**Background**
A grocery delivery service needs an autonomous road delivery vehicle without a cab. Depot staff load it, it drives itself to a handover point, and couriers empty it from the right-hand kerb. The maker is a frame-welding and sheet-metal shop that also forms plastic sheet. Its trimming router takes panels up to 1.2 m long; longer ones can only have plain sawn edges. It has no presses for body panels. The service will buy 200 vehicles a year for three years.

**Goals**
- Carry 150 kg in at least 450 litres. Orders for two couriers stay apart and are released separately.
- Pass a 600 x 400 x 320 mm crate, end first, over a loading sill 700 to 900 mm above the road.
- Reach 45 km/h; climb and park on a 20% grade, laden.
- Work for 5 hours per charge at a mean 1.5 kW, and recharge within 6 hours from a 230 V, 16 A IEC 60309 lead.
- Let the depot exchange the battery without lifting the vehicle.
- Stop from top speed within 4 s, even if the driving computer fails.

**Constraints**
- At most 3.0 m long, 1.25 m wide and 2.1 m high over everything; at most 650 kg empty.
- At least 140 mm ground clearance at ride height; turning circle at most 8 m between kerbs.
- The highest all-round sensor looks out from at least 1.6 m, over parked cars.
- No tipping at 0.5 g sideways, laden. Potholes load a wheel to three times its static load.
- Outdoor use in rain, road spray and sun, up to 35 °C.
- Parts and labour below 30,000 euros per vehicle, without software. Tooling must pay for itself within the 600 vehicles.

**Design reasoning**

**What the limits ask of the chassis**

I size the running gear at the brief's limit: 650 kg empty plus 150 kg payload, so 800 kg.

- Each wheel carries about 1.96 kN, and 5.9 kN in a pothole.
- A 20% grade needs 800 x 9.81 x 0.196 = 1,540 N, plus about 120 N of rolling resistance. On a 282 mm wheel radius that is 468 N m.
- Stopping at 4 m/s² needs 3,200 N and takes 12.5 / 4 = 3.1 s.

**Keeping a narrow vehicle upright**

1. *Cargo sits above the wheels; battery and drive sit below it.* A low floor between the arches loses. The arches leave 1,690 - 2 x 338 = 1,014 mm, while two cargo boxes need 1,360 mm, and the 88 kg battery would have to go higher. The deck at 715 mm clears the wheel houses, is flat from end to end and puts the door sill at 780 mm.

2. *The lower frame is welded S355 tube.* Two 40 x 60 x 2.5 rails run low and two 40 x 40 x 3 rails run high, 102 mm each side of the middle, so the front wheels can steer beside them. The longest stretch between posts is 1,340 mm. With 800 kg spread over the wheelbase, 3 g puts 13.9 N/mm on it, and the fixed-end moment is 13.9 x 1,340² / 12 = 2.1 kN m. A lower rail takes about 35%, or roughly 95 MPa.

3. *The upper frame is 30 x 30 x 2 aluminium tube with solid hinge posts.* It carries doors, roof and mast, and keeps weight off the top; the boxes are screwed to the deck. A stressed plastic body would save the frame, but would need large, accurate mouldings and would tie every repair to the structure.

**Wheels, drive and stopping**

4. *Double wishbones in front, trailing arms behind.* A live rear axle would put the 43.5 kg drive and brake on the unsprung side. Trailing arms leave the middle free for them. Each arm is 40 x 40 x 5 tube. At 5.9 kN, bending at the damper is 590 N m (81 MPa) and twist 710 N m (58 MPa), or about 130 MPa combined, before local bending at the stub. Eccentrics at the pivots set toe and camber.

5. *One bought drive axle.* Hub motors would need two inverters and two parking brakes, and would share the wheel with the disc. The 4 kW motor, 10:1 gearing and differential give 480 N m peak at the axle against the 468 needed. The rated 200 N m sustains only about 7.5% at full mass. On its winding alone the motor turns the wheels at 425 rpm; the inverter weakens its field to reach 450 rpm, where rolling and air resistance take about 240 N, or 3 kW. Taller gearing, or a faster winding on the same current, would take torque from the climb.

6. *Four 300 N m calipers.* With 65% of the braking in front, each front brake needs 3,200 x 0.65 / 2 x 0.282 = 293 N m. The spring-applied motor brake has two circuits, and each holds 45 x 10 = 450 N m; parking needs 434. With 30 N m, one circuit alone would hold only about 14%, and the vehicle could roll away if the other failed. Together they can put 450 N m on each half-shaft, which is bought for 500; this twists its 20 mm hexagon to about 300 MPa, which tempered steel bears.

7. *A bought 3,500 N steering rack.* Turning a standing wheel takes about 0.8 x 1,960 N x 48 mm = 75 N m. Two wheels on 100 mm arms ask 1.5 kN straight ahead and about 1.8 kN at full lock.

8. *A wired stop line beside the data bus.* A safety relay reads the rear stop button, the bumper's contact strip and the enable line of a separate vehicle controller. It opens the traction contactor and applies the calipers without the computer, then drops the motor brake in two delayed steps. If the calipers have failed, the first step brakes with 450 / 0.282 = 1,600 N and, with the rolling resistance, stops the laden vehicle in about 6 s. It asks the empty vehicle's rear tyres for a friction of about 0.7, so on a wet road they may slide; to be tested.

**Two couriers, two doors**

9. *Two side-hinged doors, each before its own polyethylene box.* One long door would expose both orders and sweep more pavement. Each mouth is 506 x 388 mm. A 9.5 mm aluminium plate inside the door ties both hinge arms to the latch keeper. The seal and ejector push about 75 N on the latch bolt; at a friction of 0.3 that is 22 N, besides its return spring, against the latch motor's 100 N.

10. *The battery rolls out sideways.* It stands on rollers between mitred steel angles, behind a 923 mm wide hatch that comes off once its hinge pins are pulled.

**A skin that 600 vehicles can pay for**

11. *Thermoformed ASA, 4 mm thick, 3 mm on the deep-drawn ends.* Injection tools for panels this size would have to be recovered over 600 copies, and stamping needs presses that we lack. Forming needs one tool face per panel. Each lower flank is split at y = 730 to fit the router, with a 3 mm gap for growth in the sun. It closes about 37 K above the bonding temperature, so the colour or a wider gap must be settled by that. Roof and upper left flank are longer, so they get plain edges, and the roof's round holes are drilled.

12. *Fixed panels are bonded to screwed brackets.* The elastic beads allow movement, and a damaged panel comes off with its brackets. Only the smaller covers are injection moulded. Camera hoods and badge are printed in PA12, with no tool.

**Seeing and staying cool**

13. *The mast stands on the upper frame, not on the roof skin.* Four posts pass through the roof to an aluminium arch and column. The top lidar and eight cameras share this metal stack, so the plastic drum cannot disturb their alignment. The lidar window is centred at 1,840 mm. Corner lidars, radars and ultrasonic sensors cover the near field.

14. *Filtered air for the 350 W computer.* A 10 K rise needs about 105 m³/h; the blower gives 380 m³/h in free air, which leaves room for filter losses.

**Cables and hoses**

The main 72 V and 12 V leads are pairs of 35 mm². Bundles run along the middle at two heights, through membrane grommets. Brake hoses and sensor leads have free loops at the wheels. Mast cables drop through the legs.

**How the pieces are made**

- Frame tubes: sawn, drilled and welded; the steel ones are powder-coated.
- Wishbones and bumper bar: bent steel tube.
- Plates, lugs, brackets, deck and wheel houses: laser-cut, folded where needed.
- Knuckles: cast steel, milled. Brake discs: sand-cast iron, turned.
- Bush housings, eccentrics and mast column: turned.
- Large skins: thermoformed and trimmed. Cargo boxes: rotomoulded. Small covers: injection moulded.
- Bought: wheels, tyres, hubs, dampers, drive, steering, brakes, battery, sensors, electrical units.

**Assembly and service**

1. Weld and coat the lower frame.
2. Fit steering, brake actuator, drive, battery and suspension.
3. Slide in the loaded electrical shelf; lower the equipped deck.
4. Bolt on the upper frame; slide in the cargo boxes.
5. Bond on the roof; bolt down the mast.
6. Hang doors, ends, hatches and flanks; fit pods, bumper and wheels.
7. Align wheels, set doors, aim lamps, calibrate sensors, prove both stop channels.

Screwed covers in the cargo boxes give access to nose, tail and middle bay.

**Check against the brief**

- Volume: met; about 514 litres against 450. Payload: 75 kg per box, subject to the pothole proof below.
- Separate release, crate and sill: met; two latches, 506 x 388 mm mouth, 780 mm.
- 45 km/h: met; 425 rpm on a 282 mm radius would give just 45 km/h, and a loaded tyre rolls on slightly less. At 3% less, and with 4 mm of tread worn off, 45 km/h takes 443 rpm; the drive reaches 450.
- 20% grade: parking met by both brake circuits together (900 against 434 N m); for one alone, the maker must warrant 43.4 of its nominal 45 N m, worn and warm. Climbing to be tested: at 800 kg the 480 N m peak leaves only 12 N m to pull away with. At the 564 kg tallied below, plus payload, the climb needs about 417 N m. Either is over twice the rated torque, so how long the motor can hold it before overheating must be worked out.
- 5 hours: 73.6 V x 128 Ah = 9.4 kWh gives 6.3 h when new and 5.0 h once the battery has faded to 80%, where 105 Ah would give only 4.1 h. There is no reserve for cold on top of that age; to be tested. At about 350 Wh per litre the cells fill 27 of the case's 83 litres, which leaves room for more if the test asks for it.
- Recharge: met; about 4.7 h against 6, at 2 kW.
- Battery exchange: met, through the right hatch onto a trolley at rail height.
- Stop within 4 s: 3.1 s, or 12.9 / 4 = 3.2 s from the 46 km/h that 450 rpm gives on new tyres, plus brake build-up; to be tested.
- Size: met with doors shut and wheels straight; about 2.63 m long, 1.10 m over the corner pods, 1.90 m high. At full lock the front tyres stand out to about 1.25 m, the limit itself; this needs an exact sum, and the rack's stops set by it.
- Empty mass: estimated at 564 kg from the volumes and listed masses of the pieces; to be weighed.
- Clearance: not shown; 160 mm under the rails as drawn, on unloaded tyres. Tyre squash, wear and the springs' sag under payload may take 20 mm together; they have yet to be summed, and longer springs fitted if they take more.
- Turning circle: met; about 6.9 m against 8, with the outer wheel at 30°.
- Sensor height: met; 1,840 mm against 1,600.
- Tipping: half the track is 440 mm, so the centre of gravity must stay below 880 mm, and somewhat lower to allow for body roll. Its laden height must first be found from the pieces' masses; tilt test due.
- Potholes: to be tested. Rails and trailing arms have margin by hand; the arm's stub joint and the front wishbones still need proof.
- Weather and 35 °C: to be tested. The large hatches may also vibrate, despite their bonded inner pans; if so, these need ribs.
- Cost: not costed. Formed skins, printed small parts, plain tube and bought drive units serve it. A priced parts list, with the tooling spread over the 600 vehicles, must come before release.

design.py (build123d, millimetres) builds the pieces and their assembly, and ends with product, the parts list, where each made piece names the folder of its shop programs. Part 1 of 6:

FILE: design.py
"""Cabless road delivery vehicle. Origin on the road under the front axle; x to the vehicle's left, y rearward, z up."""

import math
from functools import cache
from itertools import accumulate

from build123d import *


LEFT, RIGHT, REAR, FRONT, UP, DOWN = (1, 0, 0), (-1, 0, 0), (0, 1, 0), (0, -1, 0), (0, 0, 1), (0, 0, -1)
SIDES = {"left": 1, "right": -1}

# Stock sheet and plate
GAUGE_18, GAUGE_16, GAUGE_14, GAUGE_13, GAUGE_11 = 1.21, 1.52, 1.9, 2.28, 3.04
PLATE_5, PLATE_6, PLATE_10, PLATE_13, PLATE_16 = 4.76, 6.35, 9.53, 12.7, 15.88
CLEAR = {3: 3.4, 4: 4.5, 6: 6.6, 8: 9, 10: 11, 12: 13}
PITCH = {3: 0.5, 4: 0.7, 6: 1, 8: 1.25, 10: 1.5, 12: 1.75, 14: 2, 16: 2, 22: 1}
RIVET_NUT = {6: 9, 10: 13}
CLINCH_HOLE = {4: 5.4, 6: 8.7}

# Wheels: 115/55 R17 tyres on 3.5J x 17 H2 rims (ISO 4000-2), three M12 x 1.5 bolts with 60 degree seats on a 112 circle
WHEELBASE, HALF_TRACK, TYRE_R, TYRE_W = 1690, 440, 282, 115
MID_Y, HUB_Z = WHEELBASE / 2, TYRE_R
BEAD_R, RIM_HALF, RIM_EDGE, FLANGE_H, FLANGE_ROUND, HEEL_ROUND = 218.3, 44.5, 55, 17.5, 9.5, 5
SEAT_TAPER, SEAT_END, SEAT_LAND, HUMP_RISE, HUMP_Z, HUMP_ROUND, WELL_DEPTH, WELL_HALF = 5, 30, 4, 2, 25.5, 5, 17.3, 14
FLANGE_R, WELL_R = BEAD_R + FLANGE_H, BEAD_R - WELL_DEPTH
WHEEL_FACE, SPOKE_BACK, BOLT_SEAT, BOLT_SEAT_D, WHEEL_BOLT_R, PILOT_D = 10, 20, 25, 27, 56, 48
CONE_D, CONE_SLOPE, WHEEL_BOLT_LENGTH, WHEEL_BOLT_PITCH = 22, math.tan(math.radians(60)), 35, 1.5
SPOKE = [(20, 24, 53), (140, 54, 54), (214, 36, 48)]  # radius, width, height of the ridge
SPOKE_TURN = {0: -12, WHEELBASE: 5}
WELL_T, VALVE_HOLE, VALVE_SEAT_D, VALVE_ANGLE, VALVE_Z = 7, 11.5, 19, 30, 2  # valve hole 11.3 +0.4 (ISO 4000-2)
CAP_GROOVE_D, CAP_GROOVE_Z, CAP_GROOVE_W = 50, 39.5, 4

# Hubs and brakes, measured outward from the carrier's face
CARRIER_X, CARRIER_BORE, HUB_FACE = 405, 62, 39
HUB_HOLES = [(u, v) for u in (-38, 38) for v in (-25, 25)]
CALIPER_HOLES = [(116, -38), (116, 38)]
DISC_R, HAT_R, DISC_T, HAT_T, DISC_BACK = 110, 76, 8, 6, 16

# Front suspension and steering
# The steering axis leans 11 degrees inward and 5 rearward, for a scrub radius and a trail of 25
PIVOT_X, LOWER_REACH, UPPER_REACH, CASTER_OFFSET = 146, 232, 197, 8
WISHBONE_HALF, WISHBONE_RISE, WISHBONE_SWING = 90, 100, 13
ARM_TUBE_D, ARM_TUBE_WALL, ARM_BEND_R, ARM_START, ARM_APEX, ARM_THREAD, JAM_NUT_H = 22, 4, 44, 30, 33, 28, 8
BALL_Z, BALL_SEAT_D, STUD_SHOULDER = 10, 34, 24
WEB_T, LUG_IN, LUG_T = 10, 50, 16
# Ball studs have a 1:8 taper (ISO 7803); the nut, on a faced seat, draws each 0.3 further into its cone than it slips by hand
STUD_D, STUD_TAPER, STUD_DRAW, STUD_GRIP, FACING_D, FACING_OFFSET = 14, 1 / 8, 0.3, 15, 80, 25
TIE_ROD, STEER_ARM, RACK_STROKE = 216, 100, 55
RACK_Z = HUB_Z - LUG_T / 2 - STUD_SHOULDER
RACK_BALL_X = 170
RACK_END = RACK_BALL_X - 22
CLEVIS_BACK, CLEVIS_GAP, CLEVIS_T, JIG_PIN_D, EYE_LENGTH = 24, 40.8, PLATE_5, 6, 40
DAMPER, DAMPER_STROKE, DAMPER_ON_ARM, SPRING_SEAT, SPRING_FITTED, SPRING_FREE = 344, 36, 152, 58, 230, 275
# The helper coils lie closed under the empty vehicle, and keep the spring seated at full rebound. The laden body rolls about 7 degrees per g
SPRING_D, SPRING_WIRE, SPRING_COILS, SPRING_RATE, HELPER_H = 68, 11, 9.5, 85, 10

# Rear suspension and drive
TRAIL_Y, TRAIL_Z, TRAIL_X, TRAIL_MID_X, TRAIL_BEAM, TRAIL_SWING = 1370, 260, 320, 250, 180, 9
REAR_DAMPER_Y, STUB_Y = 1590, 1615
BUSH_D, HOUSING_D, HOUSING_FLANGE, HOUSING_SPIGOT_D, HOUSING_SPIGOT = 28, 48, 8, 33.8, 36
BUSH_LENGTH, SLEEVE_D, SLEEVE_OUT, SPACER_D, SPACER_WALL = 30, 19, 3, 25, 6
# An eccentric in each lug carries the pivot bolt; turned against each other, the two set toe and camber within 1.3 degrees each way
ECCENTRIC_D, ECCENTRIC_THROW, ECCENTRIC_FLATS, ECCENTRIC_T, PIVOT_HOLE, THRUST_D, THRUST_T = 21, 2.5, 30, 6, 12.3, 30, 6
SLEEVE_END = TRAIL_BEAM / 2 + HOUSING_FLANGE + SLEEVE_OUT
LUG_PLAY = 0.4  # at each welded lug, until the pivot bolt draws it in
LUG_GAP = SLEEVE_END + THRUST_T + LUG_PLAY
SPACER_HALF = SLEEVE_END - BUSH_LENGTH - 2 * SLEEVE_OUT
INNER_CROSS_X, OUTER_CROSS_X, CASE_HALF, AXLE_THREAD = 112, 352, 65, 30
MOTOR_Y, MOTOR_Z, MOUNT_H, BRAKE_FACE, BRAKE_LENGTH = 1840, 380, 30, 40, 80

# Lower frame; tubes are width, height, wall
RAIL, SQUARE, STOUT, HEAVY, ARM_BOX, LIGHT = (40, 60, 2.5), (40, 40, 2), (40, 40, 3), (60, 40, 4), (40, 40, 5), (30, 30, 2)
RAIL_X, RAIL_TOP, TOP_RAIL_Z, BEARER_Z, SILL_X, FRAME_HALF = 102, 220, 652, 692, 430, 450
FRAME_FRONT, FRAME_REAR = -340, 1980
FRAME_MID = (FRAME_FRONT + FRAME_REAR) / 2
POST_Y, BAY_Y, HOOP_Y = (-320, -170, 170, 1510, 1960), (380, 1310), (0, 730, 960, 1690)
BAY_HALF = 443
TRAY_TOP, SHELF_Z, DECK_Z = RAIL_TOP + GAUGE_16, 470, BEARER_Z + 20
SHELF_TOP, DECK_TOP = SHELF_Z + GAUGE_13, DECK_Z + GAUGE_11
UNIT_HOLES = [(x, y) for x in (-60, 60) for y in (-34, 34)]
ACTUATOR_Y = 275
MOUNT_X, MOUNT_Y, MOUNT_Z = 145, (1570, 1905), RAIL_TOP + PLATE_10
DRIVE_MOUNTS = [(s * MOUNT_X, y) for y in MOUNT_Y for s in (1, -1)]
BATTERY = (600, 700, 200)
BATTERY_EARS, BATTERY_FLANGE, ANGLE, ANGLE_T = [(-315, -335), (-315, 335)], 9, 50, 8
BATTERY_LIFT, BATTERY_RAIL_HALF, BATTERY_LEAD_IN = 3, 418, 45
BATTERY_Z = TRAY_TOP + ANGLE_T
SHELF_SCREWS = [(x, y) for x in (-310, 310) for y in (-425, 425)]
HOOP_X, HOOP_TOP, HOOP_BOLT_X, HOUSE_SCREW_X = 335, 1268, 285, (385, 412)
END_SCREW_X, RADAR_SCREW_X, BEARER_SCREW_RISE = 270, 55, 1.5
FLANK_SCREW_X, FLANK_SCREW_Z, SKIRT_SCREW_Y, FASCIA_SCREW_X, FASCIA_SCREW_Y = 435, 494, 940, 205, (-322, 1962)
POST_SCREW_Z, PILLAR_SCREW_Z, ROOF_SCREW_Y = (800, 1150), (800, 995), (130, 330, MID_Y, 1360, 1520)
DOME_SIDE_X, DOME_SIDE_Y, DOME_REACH = 415, 166, 45
DOME_SCREWS = [(0, -375, FRONT), (-200, -352, FRONT), (200, -352, FRONT), (0, 2015, REAR), (-230, 1992, REAR), (230, 1992, REAR),
               *[(s * DOME_SIDE_X, y, (s, 0, 0)) for y in (-DOME_SIDE_Y, WHEELBASE + DOME_SIDE_Y) for s in (1, -1)]]

# Bumper
BUMPER_Y, BUMPER_Z, BUMPER_D, BUMPER_WALL, BUMPER_ARM_X = -512, 250, 30, 2.5, 190
BUMPER_STRAIGHT = 50
STRIP_GROOVES = (10, 4, -2)  # between the ribs along the contact strip
BUMPER_BENDS = [(1600, 9.5), (220, 28)]  # radius and angle, from the middle outward
BUMPER_BOLT_X = (165, 210)
END_BEAM_Z = BUMPER_Z + PLATE_10 / 2 + 30

# The two master surfaces. Rows: z, half width, front y, rear y, depth of the front's rounding, of the rear's, narrowing toward the ends in %, waist between the wheels
LOWER = ((140, 484, -440, 2040, 230, 130, 4, 0), (220, 494, -461, 2070, 255, 130, 4, 1), (330, 503, -470, 2088, 275, 140, 4, 12), (450, 507, -468, 2092, 285, 150, 4, 12),
         (560, 507, -448, 2090, 285, 170, 4, 4), (650, 503, -438, 2082, 290, 190, 4, 0), (700, 498, -434, 2074, 300, 210, 4, 0), (730, 491, -430, 2066, 300, 220, 5, 0))
UPPER = ((705, 494, -435, 2074, 340, 250, 6, 0), (850, 488, -410, 2058, 345, 250, 7, 0), (1000, 473, -366, 2034, 355, 260, 7, 0), (1130, 457, -313, 2010, 365, 270, 7, 0),
         (1230, 440, -253, 1985, 385, 290, 7, 0), (1292, 420, -160, 1940, 420, 330, 8, 0), (1337, 388, -10, 1820, 500, 420, 8, 0), (1372, 315, 230, 1520, 390, 390, 5, 0),
         (1394, 170, 530, 1120, 160, 160, 2, 0), (1400, 40, 750, 880, 34, 34, 0, 0))
SKIN, BOND = 4, 0.05
OUTER, DRAWN, UNDER = (0, SKIN), (1, SKIN), (SKIN + BOND, 2 * SKIN + BOND)  # depths of the skins, of the deep-drawn ends, and of what is bonded behind them
TAPED = (SKIN + 1.5, 2 * SKIN + 1.5)

# Lower skins
BELT_LOW, BELT_HIGH, HEM_Z, SKIRT_Z, SKIRT_TOP, ARCH_R, GAP = 715, 722, 205, 170, 285, 338, 4
LIP_WIDTH, LIP_RISE, LIP_RUN_OUT = 30, 12, (18, 54)  # the flared lip round each wheel arch
LIP_LAND = 505  # the flat crest on which a panel lies to be trimmed
SKIRT_LAND = 486.1  # shallow flats on which a skirt lies to be trimmed
SKIRT_RAMP = (400, 465, 1195, 1260)
QUARTER_SEAM, PANEL_GAP = HOOP_Y[1], 3  # each lower flank is two panels, to fit the router, with room to grow in the sun
HATCH_Y, HATCH_TOP, LOCK_Y, LOCK_Z = {1: (368, 895), -1: (382, 1305)}, 610, {1: 630, -1: 800}, 535
HATCH_HINGE_Y, HATCH_HINGE_Z, HINGE_SCREWS, HINGE_STAND = {1: (520, 800), -1: (570, 1080)}, 188, (-30, 30), 15
HATCH_PAN_X, HATCH_PAN_INSET, HATCH_PAN_Z, HATCH_PAN_FLANGE, PAN_DRAIN_D = 460, 55, (334, 488), 22, 6
FLAP, FLAP_HINGE_Y, INLET_X, INLET_Y, INLET_Z = (1272, 1440, 568, 690), 1406, 466.5, 1357, 628
INLET_SCREWS, INLET_D, CAM_WASHER_T, CAM_HALF = [(0, -34), (0, 34)], 50, 1, 20
INLET_HALF, FLAP_SWITCH = 43.5, (-19, 32)
POST_SEAL = [(222, 481.5, 481), (307, 484, 483), (312, 489.5, 487.5), (480, 495.5, 493), (560, 498, 497), (640, 498, 497.5), (680, 495, 494.5), (711, 490, 489.5)]  # z, outer x at the front posts and at the rear ones
LAMP_OPENING = [(290, 453, 220), (420, 565, 240), (458, 730)]
LAMP_PANEL = [(305, 437, 220), (520, 620), (520, 730)]
LOW_OPENING = [(440, 150), (385, 312, 70), (150, 326, 2000)]
HEADLAMP, SIGNAL_LAMP, WELL_ROUND = (345, 618, 104), (238, 537, 88), 3  # x, z and diameter of each well, and the radius of their rims
BADGE_Z, BADGE, CHIN_Z, BROW_Z, NOSE_CAMERA_Z = 570, 90, 490, 1200, 1010
GRILLE_D, FITTING_D, BUTTON_HOLE, ROOF_HOLE_D = 10, 24, 22.5, 25
KEY_D, KEY_R = 2.5, 14.5  # the pin that clocks a camera or a lock
BARREL_D, BARREL_SHOULDER, BARREL_LENGTH, PANEL_NUT_D = 22, 2.5, 20, 30  # the fittings' barrels, M22 x 1 where a ring nut holds them
HOOD_SCREW_DEPTH, HOOD_SCREW_LENGTH, INSERT_D, INSERT_OUT = 7, 8, 5, 1.5
HOOD_OUT, REAR_CAMERA_DIP = 26, 15
GRILLE = [(s * (64 + 40 * i + 20 * (j % 2)), 506 + 15 * j, GRILLE_D + 1.5 * min(j, 8 - j)) for s in (1, -1) for j in range(9) for i in range(3 - j % 2)]  # x, z, diameter
# A fixture holds each panel while its beads of elastic adhesive cure on the brackets; it then comes off with them, by their screws
PAD, DOME_PAD, FLAP_PAD, HINGE_PAD, PAD_T, PAD_SQUEEZE = (25, 40), (60, 25), (25, 25), (40, 50), 6, 1.2
PAD_RISE, DOME_PAD_RISE = 28, 20
STAY_HALF, STAY_STUD_X, STAY_HOLE, STAY_Z, STAY_PAD_Z = 50, 34, 14, HOOP_TOP + 7, 1268
BRACKET_REACH, BRACKET_SLOT, DOME_LEAN = {"Short bracket": 70, "Middle bracket": 110, "Long bracket": 150}, 40, 8
# Brackets on the right cant rail carry the roof's edge over the doors, and two on the latch posts the top of the pillar
EAVES_SCREW_Y, EAVES_REACH, EAVES_SLOT, EAVES_LEAN = (180, 660, 1140, 1630), {"Short eaves bracket": 83, "Long eaves bracket": 114}, 8, -12
PILLAR_TOP_SCREW_Z = 1190
# A front wheel house is screwed at its crown and at both feet, a rear one at its crown and through two spacers to the deck
HOUSE_FOOT_X, HOUSE_FOOT_Z, HOUSE_FOOT_Y, HOUSE_SPACER_X, HOUSE_SPACER_Y, HOUSE_HOLE = (290, 332), 267, BAY_Y[0] - 20, 398, 132, 7.5
FRONT_HOUSE, REAR_HOUSE, HOUSE_TOP = [(HOUSE_FOOT_Y, -30), (HOUSE_FOOT_Y, 148)], [(315, 200)], (150, BEARER_Z - 20 - HUB_Z)

# Upper skins and doors
SEAM_Y, SEAM_LEAN, ROOF_HALF, DOOR_EDGE, DOOR_GAP = -115, 11, 365, 670, 5
ROOF_END, FLANK_EDGE_R = -10, 13
STRIP_LAP, BELT_SEAL_W, SEAL_SQUEEZE = (28, 24), 70, 2.5
GUTTER_END = ROOF_END + STRIP_LAP[1] + 0.2
SCREEN_X, SCREEN_Z, SCREEN_LEAN = -408, 1168, 10
PAN_X, PAN_Y, PAN_Z = -385, (10, 640), (762, 1192)
DOOR_AXIS_Y, OUTRIGGER_Z, WASHER_T, LATCH_Z, KEEPER_Y = -200, (755, 935), 1.6, 950, 622
PIVOT_SPRING_D, PIVOT_SPRING_FITTED, PIVOT_SPRING_FREE = 18, 6.3, 7.2  # disc springs keep the doors' friction washers pressed
NECK_R, NECK_W, NECK_T, NECK_SPOKE, NECK_TAB, NECK_SCREWS, NECK_BUSH_D = 154, 30, PLATE_16, 18, 12, (228, 251), 10
# The hinge arms' wide holes let a hanging door be set 7 up or down at its edge; it swings clear of the belt seal and closes on the sill seal
NECK_HOLE, DOOR_SPACER_D, DOOR_FOOT, SILL_SEAL_TOP = 10, 15, BELT_HIGH + 3, BELT_HIGH + 9
CHANNEL_X, CHANNEL_DEPTH, CHANNEL_WALL, CHANNEL_END, HOSE_D, HOSE_TOP, HOSE_FOOT = (-386, -352), 14, 3, -36, 10, (-378.5, -28.5), (-374, 32)
RELEASE_X, RELEASE_Y = -378, 790
EJECTOR_Y, EJECTOR_RISE, EJECTOR_OUT = -15, 50, 115  # from the latch's bolt
BOX_X, BOX_HALF, BOX_H, BOX_Y, BOX_MOUTH = (-365, 395), 340, 514, (365, 1325), (90, 596, 780, 1168)
BOX_SCREW_HOLE, SERVICE_HALF, SERVICE_Z, SERVICE_LAP = 12, (220, 160), 260, 26
SERVICE_SCREWS = [(u * (SERVICE_HALF[0] + 12), v * (SERVICE_HALF[1] + 12)) for u in (-1, 1) for v in (-1, 1)]
BOX_LIP, SEAL_H = 12, 11
BOX_SCREWS = [(x, y) for x in (-200, 200) for y in (-200, 200)]

# Corner pods, ears and mast
POD_X, POD_Y, POD_HEADING, POD_REACH, POD_SEAT, POD_SCREWS = 474, -373, 143, 92, 24, (160, 215)
POD_CABLE_D, POD_CABLE_Z = 14, 45
POD_SPACER_D = 12  # steel spacers carry the lidar and the pull of its screws
CORNER_LIDAR_D, CORNER_LIDAR_H, ROOF_LIDAR_D, ROOF_LIDAR_H, HEIGHT = 103, 66, 116, 117, 1900
EAR_X, EAR_Y, EAR_Z, EAR_R, SPOILER_DRAW = 435, 1930, 965, 62, (0, 1, 1)
EAR_HOLE_D = 45  # a hook spanner reaches the camera's nut through the tail
MAST_Y, ARCH_FOOT, ARCH_TOP, ARCH_HALF, LEG_TOP = 814, 1386, 1530, 92, 1599
MAST_POSTS = [(x, y) for x in (-285, 285) for y in (-50, 50)]
DRUM_Z, DRUM_R, DRUM_NECK_R, DRUM_H, COLUMN_D, COLUMN_BORE = ARCH_TOP + PLATE_5, 152, 135, 220, 70, 40
SEAT_Z, SEAT_SPIGOT = DRUM_Z + DRUM_H + 1, 10  # the seat's spigot clamps the camera carrier on the column
COLUMN_H, COLUMN_THREAD, COLUMN_OUTLET, CABLE_WAY_Z, SEAT_BORE, SEAT_SINKS = SEAT_Z - SEAT_SPIGOT - PLATE_5 - DRUM_Z, 15, 18, 30, 25, (14, 10)
CAMERA_SETBACK = 9  # of the carrier's faces behind the drum's windows
MAST_POST_D, MAST_POST_H, MAST_POST_THREAD = 20, ARCH_FOOT - HOOP_TOP - PLATE_10, 18
SEAT_D, SEAT_H = 128, HEIGHT - ROOF_LIDAR_H - SEAT_Z
COLUMN_HOLES = [(x, y) for x in (-19.5, 19.5) for y in (-19.5, 19.5)]
LIDAR_HOLES, LIDAR_DOWELS = [(0, 48), (-42, -24), (42, -24)], [(0, -48), (42, 24)]
MAST_CABLE_HOLE = 30
LEG_SCREWS, DRUM_SCREW_R = [(138, -76), (138, 76)], 62
# A tongue on each foot of the arch enters the leg cover's outer wall, under the side pod, and carries pod and antenna
ARCH_TOE, TONGUE_HOLE = 308, 8
TONGUE = [(ARCH_TOE, 20), (327, 3.1), (339, 3.1), (343, 1.5)]  # x, half width
SHELL, DRAFT = 3, 0.02  # wall and slope of the mouldings

# Electrical units: x, y, length across the vehicle, width, height
ON_SHELF = {"Traction inverter": (-185, 1135, 220, 200, 80), "Contactor box": (-185, 922, 220, 200, 100), "Converter": (-185, 622, 220, 180, 70),
            "Charger": (185, 1135, 220, 200, 90), "Backup battery": (185, 950, 220, 110, 130), "Fuse box": (185, 790, 220, 150, 60),
            "Sonar controller": (-160, 485, 140, 80, 45), "Safety relay": (-160, 767, 140, 96, 70)}
ON_DECK = {"Computer": (0, -170, 300, 250, 130), "Sensor hub": (-160, MID_Y, 200, 150, 60), "Inertial unit": (170, MID_Y, 100, 90, 45), "Radio router": (0, 1830, 160, 120, 45)}
CONTROLLER_AT, BOARD, BOARD_T, STANDOFF = (185, 560), (150, 120), 1.6, 10
BOARD_HOLES = [(x, y) for x in (-69, 69) for y in (-54, 0, 54)]
BOARD_PLUGS = {"power": 45, "flap": 33, "CAN": 15.5, "stop": -14, "latches": -36}
PLUG_PEGS = {"power": (0,), "flap": (0,), "CAN": (-3.85, 3.85), "stop": (0,), "latches": (-2.35, 2.35)}  # Molex Micro-Fit 3.0, no two alike
COVER_X, COVER_HALF, COVER_MOUTH, GASKET_T, GASKET_REBATE = (-115, 90), 70, (55, 24), 2, 1.4  # the cover closes over the plugs as well
COVER_HOLES, VENT_AT = [(x, y) for x in (-85, 60) for y in (-80, 80)], (90, 0, 22)
FAN_AT, FAN_HOLES = (300, -125), [(x, y) for x in (-52.5, 52.5) for y in (-52.5, 52.5)]  # 120 mm fan
BAY_FAN_X, BAY_FAN_Z, AIR_HOLE, FILTER_T = 290, 590, 112, 10
# The blower draws air through the deck and a pleated cartridge into the nose; it leaves through the computer's fins, under a hood, and down through the deck
BLOWER_H, CARTRIDGE_D, CARTRIDGE_H, CARTRIDGE_NECK, SPIGOT_T, FIN_DEPTH = 38, 130, 200, 116, 3, 60
HOOD_END, HOOD_SCREWS, EXHAUST = -204, [(x, y) for x in (-110, 110) for y in (-119, 119)], (-200, -172, 72, 82)  # the slots' edges, length and pitch
CHEEK_LENGTH, CHEEK_T = 70, 12
DECK_DRAINS = [(s * x, y) for s in (1, -1) for x, y in ((110, -345), (385, -60), (402, 300), (402, MID_Y), (402, 1480), (385, WHEELBASE + 60), (130, 1925))]
DECK_GROMMETS, GROMMET_HOLE, LOW_RUN, HIGH_RUN = [(205, -170), (30, MID_Y), (205, 1830)], 50, 550, 612
BRIDGES = [(POST_Y[1], LOW_RUN), (POST_Y[3] - 10, LOW_RUN), (POST_Y[3] + 10, HIGH_RUN), (POST_Y[4], LOW_RUN)]


# ---------------------------------------------------------------- places and plain features

def at(x, y, z, way=UP, across=None):
    """A place whose z runs along way and whose x runs along across."""
    return Location(Plane((x, y, z), x_dir=across or (LEFT if abs(Vector(way).X) < 1e-6 else Vector(UP).cross(Vector(way))), z_dir=way))


def mirrored(v, s):
    return (s * v[0], v[1], v[2])


def both(x, y, z, way=UP, across=None):
    """A place on the left side and its twin on the right."""
    return [at(s * x, y, z, mirrored(way, s), across and mirrored(across, s)) for s in (1, -1)]


def within(places, *inner):
    """Each of the inner places in each of the outer ones."""
    return [p * q for q in inner for p in places]


def heading(degrees):
    return Vector(math.cos(math.radians(degrees)), math.sin(math.radians(degrees)))


def outline(plane, corners):
    """A sketch through corners (u, v), or (u, v, radius) where they are rounded."""
    with BuildSketch(plane) as sketch:
        Polygon(*[c[:2] for c in corners], align=None)
        for u, v, radius in (c for c in corners if len(c) == 3):
            fillet(sketch.vertices().sort_by_distance((u, v, 0))[0], radius)
    return sketch.sketch


def oblong(u0, u1, v0, v1, radius=0):
    return [(u, v, radius) if radius else (u, v) for u, v in ((u0, v0), (u1, v0), (u1, v1), (u0, v1))]


def symmetric(half):
    """An outline from its half at positive u."""
    return [*half, *((-c[0], *c[1:]) for c in half[::-1] if c[0])]


def prism(plane, corners, depth, mode=Mode.ADD):
    return extrude(outline(plane, corners), depth, dir=plane.z_dir, mode=mode)


def frustum(plane, first, depth, second, mode=Mode.ADD):
    """A prism with draft, from one outline to another."""
    return loft([outline(plane, first), outline(plane.offset(depth), second)], ruled=True, mode=mode)


def hollowed(form, way):
    """A moulding's shell, open on the side away from way."""
    with BuildPart() as shell:
        add(form)
        offset(amount=-SHELL, openings=min(shell.faces().filter_by(GeomType.PLANE), key=lambda f: f.normal_at().dot(Vector(way))))
    return shell.part


def turned(corners, mode=Mode.ADD):
    """A profile (radius, z), revolved about z."""
    return revolve(outline(Plane.XZ, corners), Axis.Z, mode=mode)


def block(x0, x1, y0, y1, z0, z1, radius=0, mode=Mode.ADD):
    return prism(Plane.XY.offset(z0), oblong(x0, x1, y0, y1, radius), z1 - z0, mode)


def rod(d, starts, way, length, mode=Mode.ADD):
    with Locations(*[at(*p, way) for p in (starts if isinstance(starts, list) else [starts])]):
        Cylinder(d / 2, length, align=(Align.CENTER, Align.CENTER, Align.MIN), mode=mode)


def bore(d, starts, way, length):
    rod(d, starts, way, length, Mode.SUBTRACT)


def pierce(d, spots):
    """Through holes along z."""
    bore(d, [(x, y, -300) for x, y in spots], UP, 600)


def hexagon(flats, z0, z1, mode=Mode.ADD):
    with BuildSketch(Plane.XY.offset(z0)) as sketch:
        RegularPolygon(flats / 2, 6, major_radius=False)
    extrude(sketch.sketch, z1 - z0, mode=mode)


def strip(line, thickness, radius):
    """The section of a folded sheet: line is its right-hand face, radius the inner radius of its bends."""
    points = [Vector(p) for p in line]
    normals = [Vector(UP).cross(b - a).normalized() for a, b in zip(points, points[1:])]
    face, back = [], []
    for k, p in enumerate(points):
        a, b = normals[max(k - 1, 0)], normals[min(k, len(normals) - 1)]
        q, turn = p + (a + b) * (thickness / (1 + a.dot(b))), a.cross(b).Z
        face.append((p.X, p.Y, radius + thickness * (turn > 0))[:3 if turn else 2])
        back.append((q.X, q.Y, radius + thickness * (turn < 0))[:3 if turn else 2])
    return face + back[::-1]


def box_tube(way, length, section):
    """A sawn length of rectangular tube, centred on the origin."""
    w, h, wall = section
    plane = Plane(at(0, 0, 0, way)).offset(-length / 2)
    prism(plane, oblong(-w / 2, w / 2, -h / 2, h / 2, 2 * wall), length)
    prism(plane, oblong(wall - w / 2, w / 2 - wall, wall - h / 2, h / 2 - wall, wall), length, Mode.SUBTRACT)


def nut_holes(size, spots, inward):
    """Holes for rivet nuts through one wall of a tube."""
    bore(RIVET_NUT[size], spots, inward, 5)


def thread(d, start, way, length, male=False, pitch=None):
    return {"male": male, "d": d, "pitch": pitch or PITCH[d], "from": list(start), "to": list(Vector(start) + Vector(way) * length)}


# ---------------------------------------------------------------- standard parts

def make_cap_screw(d, length):
    head, key = {4: (7, 3), 6: (10, 5), 8: (13, 6), 10: (16, 8), 12: (18, 10)}[d]
    with BuildPart() as screw:
        turned([(0, -length), (d / 2, -length), (d / 2, 0), (head / 2, 0), (head / 2, d), (0, d)])
        hexagon(key, 0.45 * d, d, Mode.SUBTRACT)
    return screw.part


def make_round_head_screw(d, length):
    head, high = {3: (5.6, 2.4), 4.2: (8, 3.5), 6: (10.5, 3.3), 8: (14, 4.4)}[d]
    point = [(0.4, -length), (d / 2, 0.8 * d - length)] if d == 4.2 else [(d / 2, -length)]
    with BuildPart() as screw:
        turned([(0, -length), *point, (d / 2, 0), (head / 2, 0), (head / 2, 0.4 * high), (0.27 * head, high), (0, high)])
        hexagon(0.6 * d, 0.4 * high, high, Mode.SUBTRACT)
    return screw.part


def make_set_screw(d, length):
    with BuildPart() as screw:
        rod(d, (0, 0, 0), DOWN, length)
        hexagon(d / 2, -0.6 * d, 0, Mode.SUBTRACT)
    return screw.part


def cone_seat(mode=Mode.ADD):
    depth = (CONE_D / 2 - 6) * CONE_SLOPE
    return turned([(0, -depth), (6, -depth), (CONE_D / 2, 0), (0, 0)], mode)


def make_wheel_bolt():
    with BuildPart() as bolt:
        hexagon(17, 2, 12)
        rod(CONE_D, (0, 0, 0), UP, 2)
        cone_seat()
        rod(12, (0, 0, 0), DOWN, WHEEL_BOLT_LENGTH)
    return bolt.part


def make_thin_nut(d):
    flats, high = {8: (13, 4), 10: (16, 5), 16: (24, JAM_NUT_H)}[d]
    with BuildPart() as nut:
        hexagon(flats, 0, high)
        pierce(d, [(0, 0)])
    return nut.part


def make_nut(d):
    flats, high, collar = {6: (10, 5.2, 7), 8: (13, 6.8, 9.2), 10: (16, 8.4, 11.4), 12: (18, 10.8, 14.4), 16: (24, 14.8, 19.6), 22: (27, 5, 5)}[d]
    with BuildPart() as nut:
        hexagon(flats, 0, high)
        rod(0.87 * flats, (0, 0, 0), UP, collar)
        pierce(d, [(0, 0)])
    return nut.part


def make_ring(inner, outer, z0, z1):
    with BuildPart() as ring:
        turned(oblong(inner / 2, outer / 2, z0, z1))
    return ring.part


def make_clinch_nut(d):
    outer, high = {4: (7.9, 2), 6: (11, 4)}[d]
    with BuildPart() as nut:
        turned([(d / 2, -0.9), (CLINCH_HOLE[d] / 2, -0.9), (CLINCH_HOLE[d] / 2, 0), (outer / 2, 0), (outer / 2, high), (d / 2, high)])
    return nut.part


# ---------------------------------------------------------------- lower frame: MIG-welded steel tube

def make_lower_rail():
    with BuildPart() as rail:
        box_tube(REAR, FRAME_REAR - FRAME_FRONT, RAIL)
        bore(JIG_PIN_D, [(-20, s * WISHBONE_HALF - FRAME_MID, HUB_Z - WISHBONE_RISE - RAIL_TOP + 30) for s in (1, -1)], LEFT, 40)
    return rail.part


def make_top_rail():
    with BuildPart() as rail:
        box_tube(REAR, FRAME_REAR - FRAME_FRONT, STOUT)
        nut_holes(6, [(-20, y - FRAME_MID, 0) for y in FASCIA_SCREW_Y], LEFT)
    return rail.part


def make_frame_post():
    length = TOP_RAIL_Z - 20 - RAIL_TOP
    with BuildPart() as post:
        box_tube(UP, length, SQUARE)
        bore(6, (-20, 0, 20 - length / 2), LEFT, 5)  # vent and drain
    return post.part


def make_pivot_beam():
    with BuildPart() as beam:
        box_tube(REAR, POST_Y[2] - POST_Y[1] - 40, RAIL)
        bore(6, (0, 0, -30), UP, 5)  # vent and drain
        bore(JIG_PIN_D, [(-20, s * WISHBONE_HALF, 0) for s in (1, -1)], LEFT, 40)
    return beam.part


def make_tower_beam():
    with BuildPart() as beam:
        box_tube(LEFT, 420, RAIL)
    return beam.part


def make_cross_member():
    with BuildPart() as member:
        box_tube(LEFT, 2 * FRAME_HALF, RAIL)
        nut_holes(6, [(s * x, -20, HOUSE_FOOT_Z - RAIL_TOP - 30) for s in (1, -1) for x in HOUSE_FOOT_X], REAR)
    return member.part


def make_sill(s):
    with BuildPart() as sill:
        box_tube(REAR, BAY_Y[1] - BAY_Y[0] + 40, SQUARE)
        nut_holes(6, [(20 * s, y + u - MID_Y, 0) for y in HATCH_HINGE_Y[s] for u in HINGE_SCREWS], (-s, 0, 0))
        if s > 0:
            nut_holes(6, (0, SKIRT_SCREW_Y - MID_Y, 20), DOWN)
    return sill.part


CORNER_POST_Z = (RAIL_TOP + 60 + BEARER_Z - 20) / 2


def make_corner_post():
    with BuildPart() as post:
        box_tube(UP, BEARER_Z - 20 - RAIL_TOP - 60, SQUARE)
        nut_holes(6, (0, -20, FLANK_SCREW_Z - CORNER_POST_Z), REAR)
    return post.part


def make_shelf_rail():
    with BuildPart() as rail:
        box_tube(LEFT, 2 * FRAME_HALF, SQUARE)
        nut_holes(6, [(x, 0, 20) for x, y in SHELF_SCREWS if y > 0], DOWN)
    return rail.part


def make_bay_bearer():
    with BuildPart() as bearer:
        box_tube(LEFT, 2 * FRAME_HALF, SQUARE)
    return bearer.part


def make_hoop_bearer():
    with BuildPart() as bearer:
        box_tube(LEFT, 2 * FRAME_HALF, SQUARE)
        for s in (1, -1):
            nut_holes(10, (s * HOOP_BOLT_X, 0, 20), DOWN)
            nut_holes(6, [(x * FLANK_SCREW_X, 20 * s, BEARER_SCREW_RISE) for x in (1, -1)], (0, -s, 0))
            nut_holes(6, [(s * x, 0, -20) for x in HOUSE_SCREW_X], UP)
    return bearer.part


def make_end_bearer():
    with BuildPart() as bearer:
        box_tube(LEFT, 640, SQUARE)
        nut_holes(6, [(s * END_SCREW_X, 0, 20) for s in (1, -1)], DOWN)
    return bearer.part


def make_damper_bearer():
    with BuildPart() as bearer:
        box_tube(LEFT, 2 * TRAIL_X + 70, HEAVY)
    return bearer.part


def make_end_beam():
    with BuildPart() as beam:
        box_tube(LEFT, 456, RAIL)
        nut_holes(10, [(s * x, 0, -30) for s in (1, -1) for x in BUMPER_BOLT_X], UP)
        nut_holes(6, [(x, 0, 30) for x in (-FASCIA_SCREW_X, 0, FASCIA_SCREW_X)], DOWN)
        nut_holes(6, [(s * RADAR_SCREW_X, -20, 0) for s in (1, -1)], REAR)
    return beam.part


def make_house_stay():
    """Reaches out from the front beam to the foot of a wheel house."""
    beam, foot = FRAME_FRONT - 40, -HOUSE_FOOT_Y
    with BuildPart() as stay:
        prism(Plane.XY.offset(-11), strip([(HOUSE_FOOT_X[1] + 12, foot), (275, foot), (232, beam), (185, beam)], PLATE_6, 10), 22)
        bore(6, [(x, foot, 0) for x in HOUSE_FOOT_X], FRONT, PLATE_6)
    return stay.part


def make_unit_plate():
    with BuildPart() as plate:
        block(20 - RAIL_X, RAIL_X - 20, -44, 44, -PLATE_13, 0, 5)
        pierce(8, UNIT_HOLES)
    return plate.part


def make_drive_plate():
    with BuildPart() as plate:
        block(-MOUNT_X - 28, MOUNT_X + 28, -28, 28, 0, PLATE_10, 10)
        pierce(10, [(s * MOUNT_X, 0) for s in (1, -1)])
    return plate.part


def make_clevis():
    half = CLEVIS_GAP / 2 + CLEVIS_T
    with BuildPart() as clevis:
        prism(Plane.YZ.offset(-16), strip([(-half, 15), (-half, -CLEVIS_BACK), (half, -CLEVIS_BACK), (half, 15)], CLEVIS_T, 7), 32)
        fillet(clevis.edges().filter_by(Axis.Y).group_by(Axis.Z)[-1], 14)
        bore(10.3, (0, -half, 0), REAR, 2 * half)
        pierce(JIG_PIN_D, [(0, 0)])  # a pin locates it for welding
    return clevis.part


def make_trailing_lug():
    root = BAY_Y[1] + 20 - TRAIL_Y
    with BuildPart() as lug:
        prism(Plane.XY, [(root, -35), (20, -20, 18), (20, 25, 18), (root, 15)], PLATE_6)
        pierce(ECCENTRIC_D, [(-ECCENTRIC_THROW, 0)])
    return lug.part


def make_battery_tray():
    with BuildPart() as tray:
        block(10 - SILL_X, SILL_X - 10, -BAY_HALF, BAY_HALF, 0, GAUGE_16, 6)
        block(SILL_X - 65, SILL_X + 20, SKIRT_SCREW_Y - MID_Y - 25, SKIRT_SCREW_Y - MID_Y + 25, 0, GAUGE_16, 6, Mode.SUBTRACT)
        pierce(12, [(x, y) for x in (-260, 0, 260) for y in (-400, 0, 400)])  # drains
        pierce(12, BATTERY_EARS)
    return tray.part


def make_bay_wall():
    with BuildPart() as wall:
        block(20 - SILL_X, SILL_X - 20, RAIL_TOP + 60, BEARER_Z - 20, 0, GAUGE_18)
        for x in (RAIL_X, -RAIL_X):
            block(x - 21, x + 21, TOP_RAIL_Z - 21, BEARER_Z, 0, GAUGE_18, 4, Mode.SUBTRACT)
        pierce(GROMMET_HOLE, [(0, LOW_RUN), (0, HIGH_RUN)])
        pierce(AIR_HOLE, [(s * BAY_FAN_X, BAY_FAN_Z) for s in (1, -1)])
        pierce(CLINCH_HOLE[4], [(s * BAY_FAN_X + u, BAY_FAN_Z + v) for s in (1, -1) for u, v in FAN_HOLES])
    return wall.part


def make_harness_bridge():
    with BuildPart() as bridge:
        block(20 - RAIL_X, RAIL_X - 20, -35, 35, 0, GAUGE_18, 3)
        pierce(GROMMET_HOLE, [(0, 0)])
    return bridge.part


BATTERY_RAIL_Y = BATTERY[1] / 2 + 2 + ANGLE_T


def make_battery_rail():
    with BuildPart() as rail:
        x, y = BATTERY_EARS[1]
        prism(Plane.YZ.offset(-BATTERY_RAIL_HALF), [(0, 0), (ANGLE, 0), (ANGLE, ANGLE_T), (ANGLE_T, ANGLE_T), (ANGLE_T, ANGLE), (0, ANGLE)], 2 * BATTERY_RAIL_HALF)
        mitre = ANGLE * math.tan(math.radians(BATTERY_LEAD_IN))
        prism(Plane.XY, symmetric([(BATTERY_RAIL_HALF, 0), (BATTERY_RAIL_HALF - mitre, ANGLE)]), ANGLE, Mode.INTERSECT)
        pierce(8, [(s * x, BATTERY_RAIL_Y - y) for s in (1, -1)])
    return rail.part


def make_battery_hook():
    """The battery's far flange slides under it."""
    with BuildPart() as hook:
        prism(Plane.XY.offset(-PLATE_10 / 2), [(2, 0), (20, 0), (20, 24, 6), (-11, 24, 5), (-11, BATTERY_FLANGE + 3), (-5, BATTERY_FLANGE + 0.6), (2, BATTERY_FLANGE + 0.6)], PLATE_10)
    return hook.part


# ---------------------------------------------------------------- suspension

def wishbone_lead(reach):
    """The straight length at each end of the wishbone's tube."""
    return reach - ARM_APEX - WISHBONE_HALF - ARM_START


def wishbone_corners(reach):
    """Half of the wishbone's centre line, to the sharp corners of its bends."""
    knee = ARM_START + wishbone_lead(reach) + ARM_BEND_R * math.tan(math.pi / 8)
    return [(ARM_START, WISHBONE_HALF), (knee, WISHBONE_HALF), (knee + WISHBONE_HALF, 0)]


def make_wishbone(reach):
    half = wishbone_corners(reach)
    with BuildPart() as wishbone:
        with BuildLine():
            FilletPolyline(*half, *[(x, -y) for x, y in half[1::-1]], radius=ARM_BEND_R)
        with BuildSketch(Plane(at(*half[0], 0, LEFT))):
            Circle(ARM_TUBE_D / 2)
            Circle(ARM_TUBE_D / 2 - ARM_TUBE_WALL, mode=Mode.SUBTRACT)
        sweep()
        bore(16, [(ARM_START, s * WISHBONE_HALF, 0) for s in (1, -1)], LEFT, ARM_THREAD)
    return wishbone.part


def wishbone_plate(reach, half):
    """The ball's seat lies at the origin, and the wishbone's middle CASTER_OFFSET to the side of it."""
    low, high = CASTER_OFFSET - half, CASTER_OFFSET + half
    prism(Plane.XY, [(-reach, low, 5), (20 - reach, low, 10), (25, -20, 22), (25, 20, 22), (20 - reach, high, 10), (-reach, high, 5)], PLATE_10)
    pierce(BALL_SEAT_D, [(0, 0)])


def make_lower_ball_plate():
    with BuildPart() as plate:
        wishbone_plate(96, 84)
    return plate.part


def make_upper_ball_plate():
    with BuildPart() as plate:
        wishbone_plate(58, 52)
        pierce(86, [(-ARM_APEX - 47, CASTER_OFFSET)])  # room for the spring
    return plate.part


def eye(d):
    """A bushed eye for an M10 bolt along y."""
    rod(d, (0, -16, 0), REAR, 32)
    rod(18, (0, -EYE_LENGTH / 2, 0), REAR, EYE_LENGTH)
    bore(10.1, (0, -EYE_LENGTH / 2, 0), REAR, EYE_LENGTH)


def make_pivot_eye():
    with BuildPart() as end:
        rod(16, (0, 0, 0), UP, ARM_START + 22)
        eye(32)
    return end.part


def socket():
    """The seat of a 20 mm ball, open toward z."""
    Sphere(10.05, mode=Mode.SUBTRACT)
    turned([(0, 0), (26, 14), (26, 20), (0, 20)], Mode.SUBTRACT)


def make_ball_joint_housing():
    under, seat = ARM_TUBE_D / 2 - BALL_Z, BALL_SEAT_D / 2 + 0.04
    with BuildPart() as housing:
        turned([(0, -14), (15, -14), (17, -3), (20, -3), (20, under), (seat, under), (seat, 8.5), (seat - 0.3, 9), (0, 9)])
        socket()
    return housing.part


def stud_radius(depth):
    """Of the taper, so deep in its lug."""
    return (STUD_D - depth * STUD_TAPER) / 2


def make_ball_stud():
    end, tip = STUD_GRIP - 2, STUD_SHOULDER + 33
    with BuildPart() as stud:
        Sphere(10)
        turned([(0, 0), (5.5, 0), (5.5, 13), (stud_radius(-2 - STUD_DRAW), STUD_SHOULDER - 2), (stud_radius(end - STUD_DRAW), STUD_SHOULDER + end), (6, STUD_SHOULDER + end), (6, tip - 1), (5, tip), (0, tip)])
        hexagon(5, tip - 5, tip, Mode.SUBTRACT)  # a key holds the stud until its taper bites
    return stud.part


def make_flange_nut():
    with BuildPart() as nut:
        hexagon(18, 0, 12)
        turned([(0, 0), (13, 0), (13, 1.8), (8, 4), (8, 14.5), (0, 14.5)])
        pierce(12, [(0, 0)])
    return nut.part


LOWER_LUG, UPPER_LUG = (-CASTER_OFFSET, PIVOT_X + LOWER_REACH - CARRIER_X), (CASTER_OFFSET, PIVOT_X + UPPER_REACH - CARRIER_X)
STEER_TIP = RACK_BALL_X + TIE_ROD - CARRIER_X
# Where each stud enters the left knuckle, and its way along y
STUD_SEATS = [((u, v, z), way) for (u, z), v, way in ((LOWER_LUG, -LUG_IN - LUG_T, 1), ((-STEER_ARM, STEER_TIP), -LUG_T / 2, 1), (UPPER_LUG, LUG_IN + LUG_T, -1))]


def carrier_holes():
    pierce(CARRIER_BORE, [(0, 0)])
    pierce(CLEAR[10], HUB_HOLES + CALIPER_HOLES)


def make_knuckle(stock=0):
    """The left knuckle: z is the wheel's axis, x points rearward and y up. With stock, as cast."""
    top = LUG_IN + LUG_T
    with BuildPart() as knuckle:
        half = [(-56, 38, 10), (-32, top, 6), (44, top, 20), (130, 50, 12)]
        prism(Plane.XY.offset(-WEB_T), half + [(u, -v, r) for u, v, r in half[::-1]], WEB_T + stock)
        for v, (u, z) in ((LUG_IN, LOWER_LUG), (-top, UPPER_LUG)):
            prism(Plane.XZ.offset(v), [(-28, -WEB_T), (u - 16, z - 16, 15), (u + 16, z - 16, 15), (40, -WEB_T)], LUG_T)
        prism(Plane.XZ.offset(-LUG_T / 2), [(-36, -2), (-STEER_ARM - 15, -2, 14), (-STEER_ARM - 15, STEER_TIP - 16, 14), (-36, STEER_TIP - 16, 8)], LUG_T)
        block(58, 102, -30, 30, -WEB_T, stock, 10, Mode.SUBTRACT)
        if stock:
            pierce(CARRIER_BORE - 2 * stock, [(0, 0)])
        else:
            carrier_holes()
            for (u, v, z), way in STUD_SEATS:
                bore(FACING_D, (u, v + way * STUD_GRIP, z - FACING_OFFSET), (0, way, 0), LUG_T - STUD_GRIP)
                with Locations(at(u, v + way * LUG_T / 2, z, (0, way, 0))):
                    Cone(stud_radius(0), stud_radius(LUG_T), LUG_T, mode=Mode.SUBTRACT)
    return knuckle.part


def make_right_knuckle(stock=0):
    with BuildPart() as knuckle:
        mirror(make_knuckle(stock), Plane.XZ)
    return knuckle.part


PISTON_Z, DAMPER_TUBE = 130, 200


def make_damper_body():
    with BuildPart() as body:
        turned([(0, 8), (10, 8), (10, 26), (20, 34), (20, SPRING_SEAT - 6), (34, SPRING_SEAT - 6), (34, SPRING_SEAT), (22.5, SPRING_SEAT), (22.5, SPRING_SEAT + 8),
                (20, SPRING_SEAT + 10), (20, DAMPER_TUBE), (7.05, DAMPER_TUBE), (7.05, PISTON_Z + 10 + DAMPER_STROKE), (16, PISTON_Z + 10 + DAMPER_STROKE),
                (16, PISTON_Z - 10 - DAMPER_STROKE), (0, PISTON_Z - 10 - DAMPER_STROKE)])
        eye(28)
    return body.part


def make_damper_rod():
    seat, piston, buffer = (z - DAMPER for z in (SPRING_SEAT + SPRING_FITTED, PISTON_Z, DAMPER_TUBE + DAMPER_STROKE))
    with BuildPart() as piston_rod:
        turned([(0, piston - 10), (15.95, piston - 10), (15.95, piston + 10), (7, piston + 10), (7, buffer), (15, buffer), (22.5, seat - 8), (22.5, seat), (34, seat),
                (34, seat + 6), (10, seat + 14), (10, -8), (0, -8)])
        eye(28)
    return piston_rod.part


def make_spring():
    with BuildPart() as spring:
        with BuildLine():
            rise = SPRING_FITTED - HELPER_H
            coil = Helix(rise / SPRING_COILS, rise, (SPRING_D - SPRING_WIRE) / 2, center=(0, 0, HELPER_H))
        with BuildSketch(Plane(coil @ 0, z_dir=coil % 0)):
            Circle(SPRING_WIRE / 2)
        sweep(is_frenet=True)
        block(-SPRING_D, SPRING_D, -SPRING_D, SPRING_D, 0.01, SPRING_FITTED - 0.01, mode=Mode.INTERSECT)  # ground ends
        turned(oblong(SPRING_D / 2 - SPRING_WIRE - 0.3, SPRING_D / 2 + 0.5, 0, HELPER_H))  # flat helper coils
    return spring.part


def make_trailing_beam():
    with BuildPart() as beam:
        box_tube(LEFT, TRAIL_BEAM, STOUT)
    return beam.part


def make_trailing_arm():
    with BuildPart() as arm:
        box_tube(REAR, STUB_Y + 10 - TRAIL_Y, ARM_BOX)
    return arm.part


def make_arm_stub():
    with BuildPart() as stub:
        box_tube(LEFT, CARRIER_X - PLATE_10 - TRAIL_X - 20, ARM_BOX)
        bore(6, (0, 0, -20), UP, 2 * ARM_BOX[2])  # vent and drain
    return stub.part


def make_bush_housing():
    with BuildPart() as housing:
        seat, spigot, flange, end = BUSH_D / 2, HOUSING_SPIGOT_D / 2, HOUSING_D / 2, -HOUSING_SPIGOT
        turned([(seat, end), (spigot - 0.5, end), (spigot, end + 0.5), (spigot, 0), (flange, 0), (flange, HOUSING_FLANGE), (seat + 1, HOUSING_FLANGE), (seat, HOUSING_FLANGE - 1)])
    return housing.part


def make_trailing_bush():
    """Steel shell and rubber; the rubber twists as the arm swings."""
    inner, outer = SLEEVE_D / 2 + 0.03, BUSH_D / 2 + 0.04
    with BuildPart() as bush:
        turned([(inner, -BUSH_LENGTH), (outer - 0.5, -BUSH_LENGTH), (outer, 1.5 - BUSH_LENGTH), (outer, 0), (inner, 0)])
    return bush.part


def make_trailing_spacer():
    """The pivot bolt clamps lugs, sleeves and this tube into one column."""
    return make_ring(SPACER_D - 2 * SPACER_WALL, SPACER_D, -SPACER_HALF, SPACER_HALF)


def make_eccentric():
    r = ECCENTRIC_D / 2 - 0.1
    with BuildPart() as eccentric:
        hexagon(ECCENTRIC_FLATS, 0, ECCENTRIC_T)
        turned([(0, -ECCENTRIC_T), (r - 0.5, -ECCENTRIC_T), (r, 0.5 - ECCENTRIC_T), (r, 0), (0, 0)])
        pierce(PIVOT_HOLE, [(ECCENTRIC_THROW, 0)])
    return eccentric.part


def make_hub_carrier():
    with BuildPart() as carrier:
        block(STUB_Y - WHEELBASE - 30, 130, -52, 52, -PLATE_10, 0, 10)
        block(58, 102, -30, 30, -PLATE_10, 0, 10, Mode.SUBTRACT)
        carrier_holes()
    return carrier.part


# ---------------------------------------------------------------- hubs, brakes and wheels

def make_hub_housing():
    with BuildPart() as housing:
        block(-49, 49, -36, 36, 0, 14, 11)
        turned([(0, -9), (CARRIER_BORE / 2 - 1, -9), (CARRIER_BORE / 2 - 0.03, -8), (CARRIER_BORE / 2 - 0.03, 0), (33, 0), (33, 27), (0, 27)])
        pierce(40, [(0, 0)])
        pierce(10, HUB_HOLES)
    return housing.part

WHEEL_BOLTS = [tuple(heading(a) * WHEEL_BOLT_R)[:2] for a in (30, 150, 270)]


def make_hub_flange():
    with BuildPart() as flange:
        turned([(8.5, -14), (25, -14), (25, -9.1), (19.96, -9.1), (19.96, 27.1), (68, 27.1), (68, HUB_FACE), (PILOT_D / 2 - 0.05, HUB_FACE), (PILOT_D / 2 - 0.05, 54),
                (23, 55), (20, 55), (20, HUB_FACE), (8.5, HUB_FACE)])
        hexagon(22.1, -14, 25, Mode.SUBTRACT)
        pierce(12, WHEEL_BOLTS)
    return flange.part


DISC_PROFILE = [(PILOT_D / 2, HUB_FACE), (HAT_R - HAT_T, HUB_FACE), (HAT_R - HAT_T, DISC_BACK), (DISC_R, DISC_BACK), (DISC_R, DISC_BACK + DISC_T),
                (HAT_R, DISC_BACK + DISC_T), (HAT_R, HUB_FACE + HAT_T), (PILOT_D / 2, HUB_FACE + HAT_T)]


def make_brake_disc():
    with BuildPart() as disc:
        turned(DISC_PROFILE)
        pierce(CLEAR[12], WHEEL_BOLTS)
    return disc.part


def make_caliper():
    with BuildPart() as caliper:
        prism(Plane.XY, [(72, -44, 8), (122, -54, 10), (140, -22, 30), (140, 22, 30), (122, 54, 10), (72, 44, 8), (82, 0, 60)], 46)
        chamfer(caliper.edges().group_by(Axis.Z)[-1], 4)
        bore(2 * DISC_R + 4, (0, 0, DISC_BACK - 0.5), UP, DISC_T + 1)
        bore(10, [(u, v, 0) for u, v in CALIPER_HOLES], UP, 20)
        rod(12, (138, 0, 8), LEFT, 10)  # hose union
    return caliper.part


def rim_bed():
    """The side of the rim that the tyre sits on (radius, z): flange, heel, tapered bead seat, safety hump and well."""
    toe = BEAD_R - (RIM_HALF - SEAT_END - SEAT_LAND) * math.tan(math.radians(SEAT_TAPER))
    half = [(FLANGE_R, RIM_HALF, FLANGE_ROUND), (BEAD_R, RIM_HALF, HEEL_ROUND), (toe, SEAT_END + SEAT_LAND), (toe, SEAT_END), (BEAD_R + HUMP_RISE, HUMP_Z, HUMP_ROUND), (WELL_R, WELL_HALF)]
    return [(c[0], -c[1], *c[2:]) for c in half] + half[::-1]


VALVE = at(*(heading(VALVE_ANGLE) * (WELL_R - 0.5) + Vector(0, 0, VALVE_Z)), tuple(heading(VALVE_ANGLE)))


def make_wheel():
    with BuildPart() as wheel:
        turned([(FLANGE_R, -RIM_EDGE), *rim_bed(), (FLANGE_R, RIM_EDGE), (224, RIM_EDGE), (213, 49, 4), (211, 31, 6), (WELL_R - 7, SPOKE_BACK),
                (WELL_R - 6, -18, 6), (211, -29, 6), (213, -49, 4), (224, -RIM_EDGE)])
        turned([(0, WHEEL_FACE), (70, WHEEL_FACE), (71, SPOKE_BACK), (70, BOLT_SEAT + 2, 3), (33, BOLT_SEAT + 2, 4), (31, RIM_EDGE - 1), (0, RIM_EDGE - 1)])
        sections = [outline(Plane.YZ.offset(r), symmetric([(w / 2, SPOKE_BACK), (w / 2 - 1.5, top - 0.4 * w), (0, top)])) for r, w, top in SPOKE]
        spoke = loft(sections, ruled=True, mode=Mode.PRIVATE) - turned([(WELL_R - 4, 0), (FLANGE_R, 0), (FLANGE_R, 28), (215, 28), (WELL_R - 4, 16)], Mode.PRIVATE)
        with PolarLocations(0, 6):
            add(spoke)
        pierce(PILOT_D, [(0, 0)])
        pierce(CLEAR[12], WHEEL_BOLTS)
        bore(BOLT_SEAT_D, [(x, y, BOLT_SEAT) for x, y in WHEEL_BOLTS], UP, 40)
        seat = cone_seat(Mode.PRIVATE)
        with Locations(*[(x, y, BOLT_SEAT) for x, y in WHEEL_BOLTS]):
            add(seat, mode=Mode.SUBTRACT)
        bore(CAP_GROOVE_D, (0, 0, CAP_GROOVE_Z), UP, CAP_GROOVE_W)
        rod(VALVE_SEAT_D - 1, tuple(VALVE.position), -heading(VALVE_ANGLE), WELL_T)  # flat seats for the valve's nut and seal
        bore(VALVE_SEAT_D, tuple(VALVE.position), heading(VALVE_ANGLE), 2)
        fitting_holes([VALVE], VALVE_HOLE)
    return wheel.part


def make_tyre_valve():
    with BuildPart() as valve:
        turned([(0, -36), (4.2, -36), (4.2, -20), (5, -20), (5, -4), (5.65, -4), (5.65, 0), (8, 0), (8, 4), (0, 4)])
        bore(3, (0, 0, 4), DOWN, 36)
    return valve.part


def make_valve_nut():
    with BuildPart() as nut:
        hexagon(12, 0, 10)
        rod(14, (0, 0, 0), UP, 2)
        pierce(10, [(0, 0)])
    return nut.part


def make_tyre():
    half, bead = TYRE_W / 2, BEAD_R - 1
    side = [(TYRE_R - 9, 42, 12), (250, half - 6, 20), (FLANGE_R - 4, RIM_HALF - 9), (bead - 1, RIM_HALF - 12), (bead, RIM_HALF, HEEL_ROUND + 1.5), (FLANGE_R + 0.5, RIM_HALF, FLANGE_ROUND - 1),
            (FLANGE_R + 1, half - 3), (256, half + 1, 40), (TYRE_R, half - 5, 14)]
    grooves = [(r, z + dz) for z in (27, 9, -9, -27) for r, dz in ((TYRE_R, 2.5), (TYRE_R - 4, 2), (TYRE_R - 4, -2), (TYRE_R, -2.5))]
    with BuildPart() as tyre:
        turned(side + grooves + [(c[0], -c[1], *c[2:]) for c in side[::-1]])
        with Locations((0, 0, 48), (0, 0, -48)), PolarLocations(TYRE_R + 1, 60, 3):
            Box(10, 3, 28, mode=Mode.SUBTRACT)
    return tyre.part


def make_centre_cap():
    r = PILOT_D / 2
    with BuildPart() as cap:  # four barbed fingers
        turned([(0, 1), (21.8, 1, 1), (22.1, -14, 0.6), (r - 0.4, -14, 0.6), (r + 0.5, -11.3, 1), (r - 0.25, -10, 1), (r - 0.05, 0), (31, 0), (30.8, 3, 1.5), (0, 3.5)])
        gap = frustum(Plane.XY.offset(-15), oblong(7, 30, 7, 30), 15, oblong(7.5, 30, 7.5, 30), Mode.PRIVATE)
        with PolarLocations(0, 4):
            add(gap, mode=Mode.SUBTRACT)
        sides = cap.faces().filter_by(lambda f: f.geom_type in (GeomType.PLANE, GeomType.BSPLINE) and -13 < f.center().Z < -1)
        chamfer([e for f in sides for e in f.edges() if e.center().Z < -0.5], 0.4)
    return cap.part


# ---------------------------------------------------------------- steering, drive and brake units

def make_steering_gear():
    base, half = RAIL_TOP - RACK_Z, RACK_END - RACK_STROKE
    with BuildPart() as gear:
        block(-72, 72, -44, 44, base, base + 10, 8)
        rod(42, (-half, 0, 0), LEFT, 2 * half)
        rod(44, (0, 10, base), UP, 60)  # pinion
        rod(84, (0, 10, 28), UP, 34)  # worm wheel
        rod(40, (0, 10, 62), UP, 14)  # angle sensor
        rod(30, (-30, 0, 45), REAR, 60)  # worm
        rod(76, (-30, 56, 45), REAR, 120)  # motor
        block(-45, -15, 176, 190, 35, 55)  # socket
        bore(22.1, (-half, 0, 0), LEFT, 2 * half)
        pierce(CLEAR[8], UNIT_HOLES)
    return gear.part


def make_steering_rack():
    with BuildPart() as rack:
        rod(22, (-RACK_END, 0, 0), LEFT, 2 * RACK_END)
        for s in (1, -1):
            bore(14, (s * RACK_END, 0, 0), (-s, 0, 0), 20)
    return rack.part


def make_tie_rod_socket():
    back = RACK_END - RACK_BALL_X
    with BuildPart() as housing:
        turned([(0, back - 16), (7, back - 16), (7, back), (15, back), (15, 7), (0, 7)])
        socket()
    return housing.part


def make_tie_rod():
    """The outer ball's seat lies at the origin, the inner ball toward -x."""
    with BuildPart() as link:
        turned([(0, -14), (12, -14), (15, -8), (15, 7), (0, 7)])
        rod(11, (0, 0, 0), RIGHT, TIE_ROD)
        rod(18, (-28, 0, 0), RIGHT, 60)  # toe adjuster
        with Locations(at(-TIE_ROD, 0, 0, LEFT)):
            Sphere(10)
        socket()
    return link.part
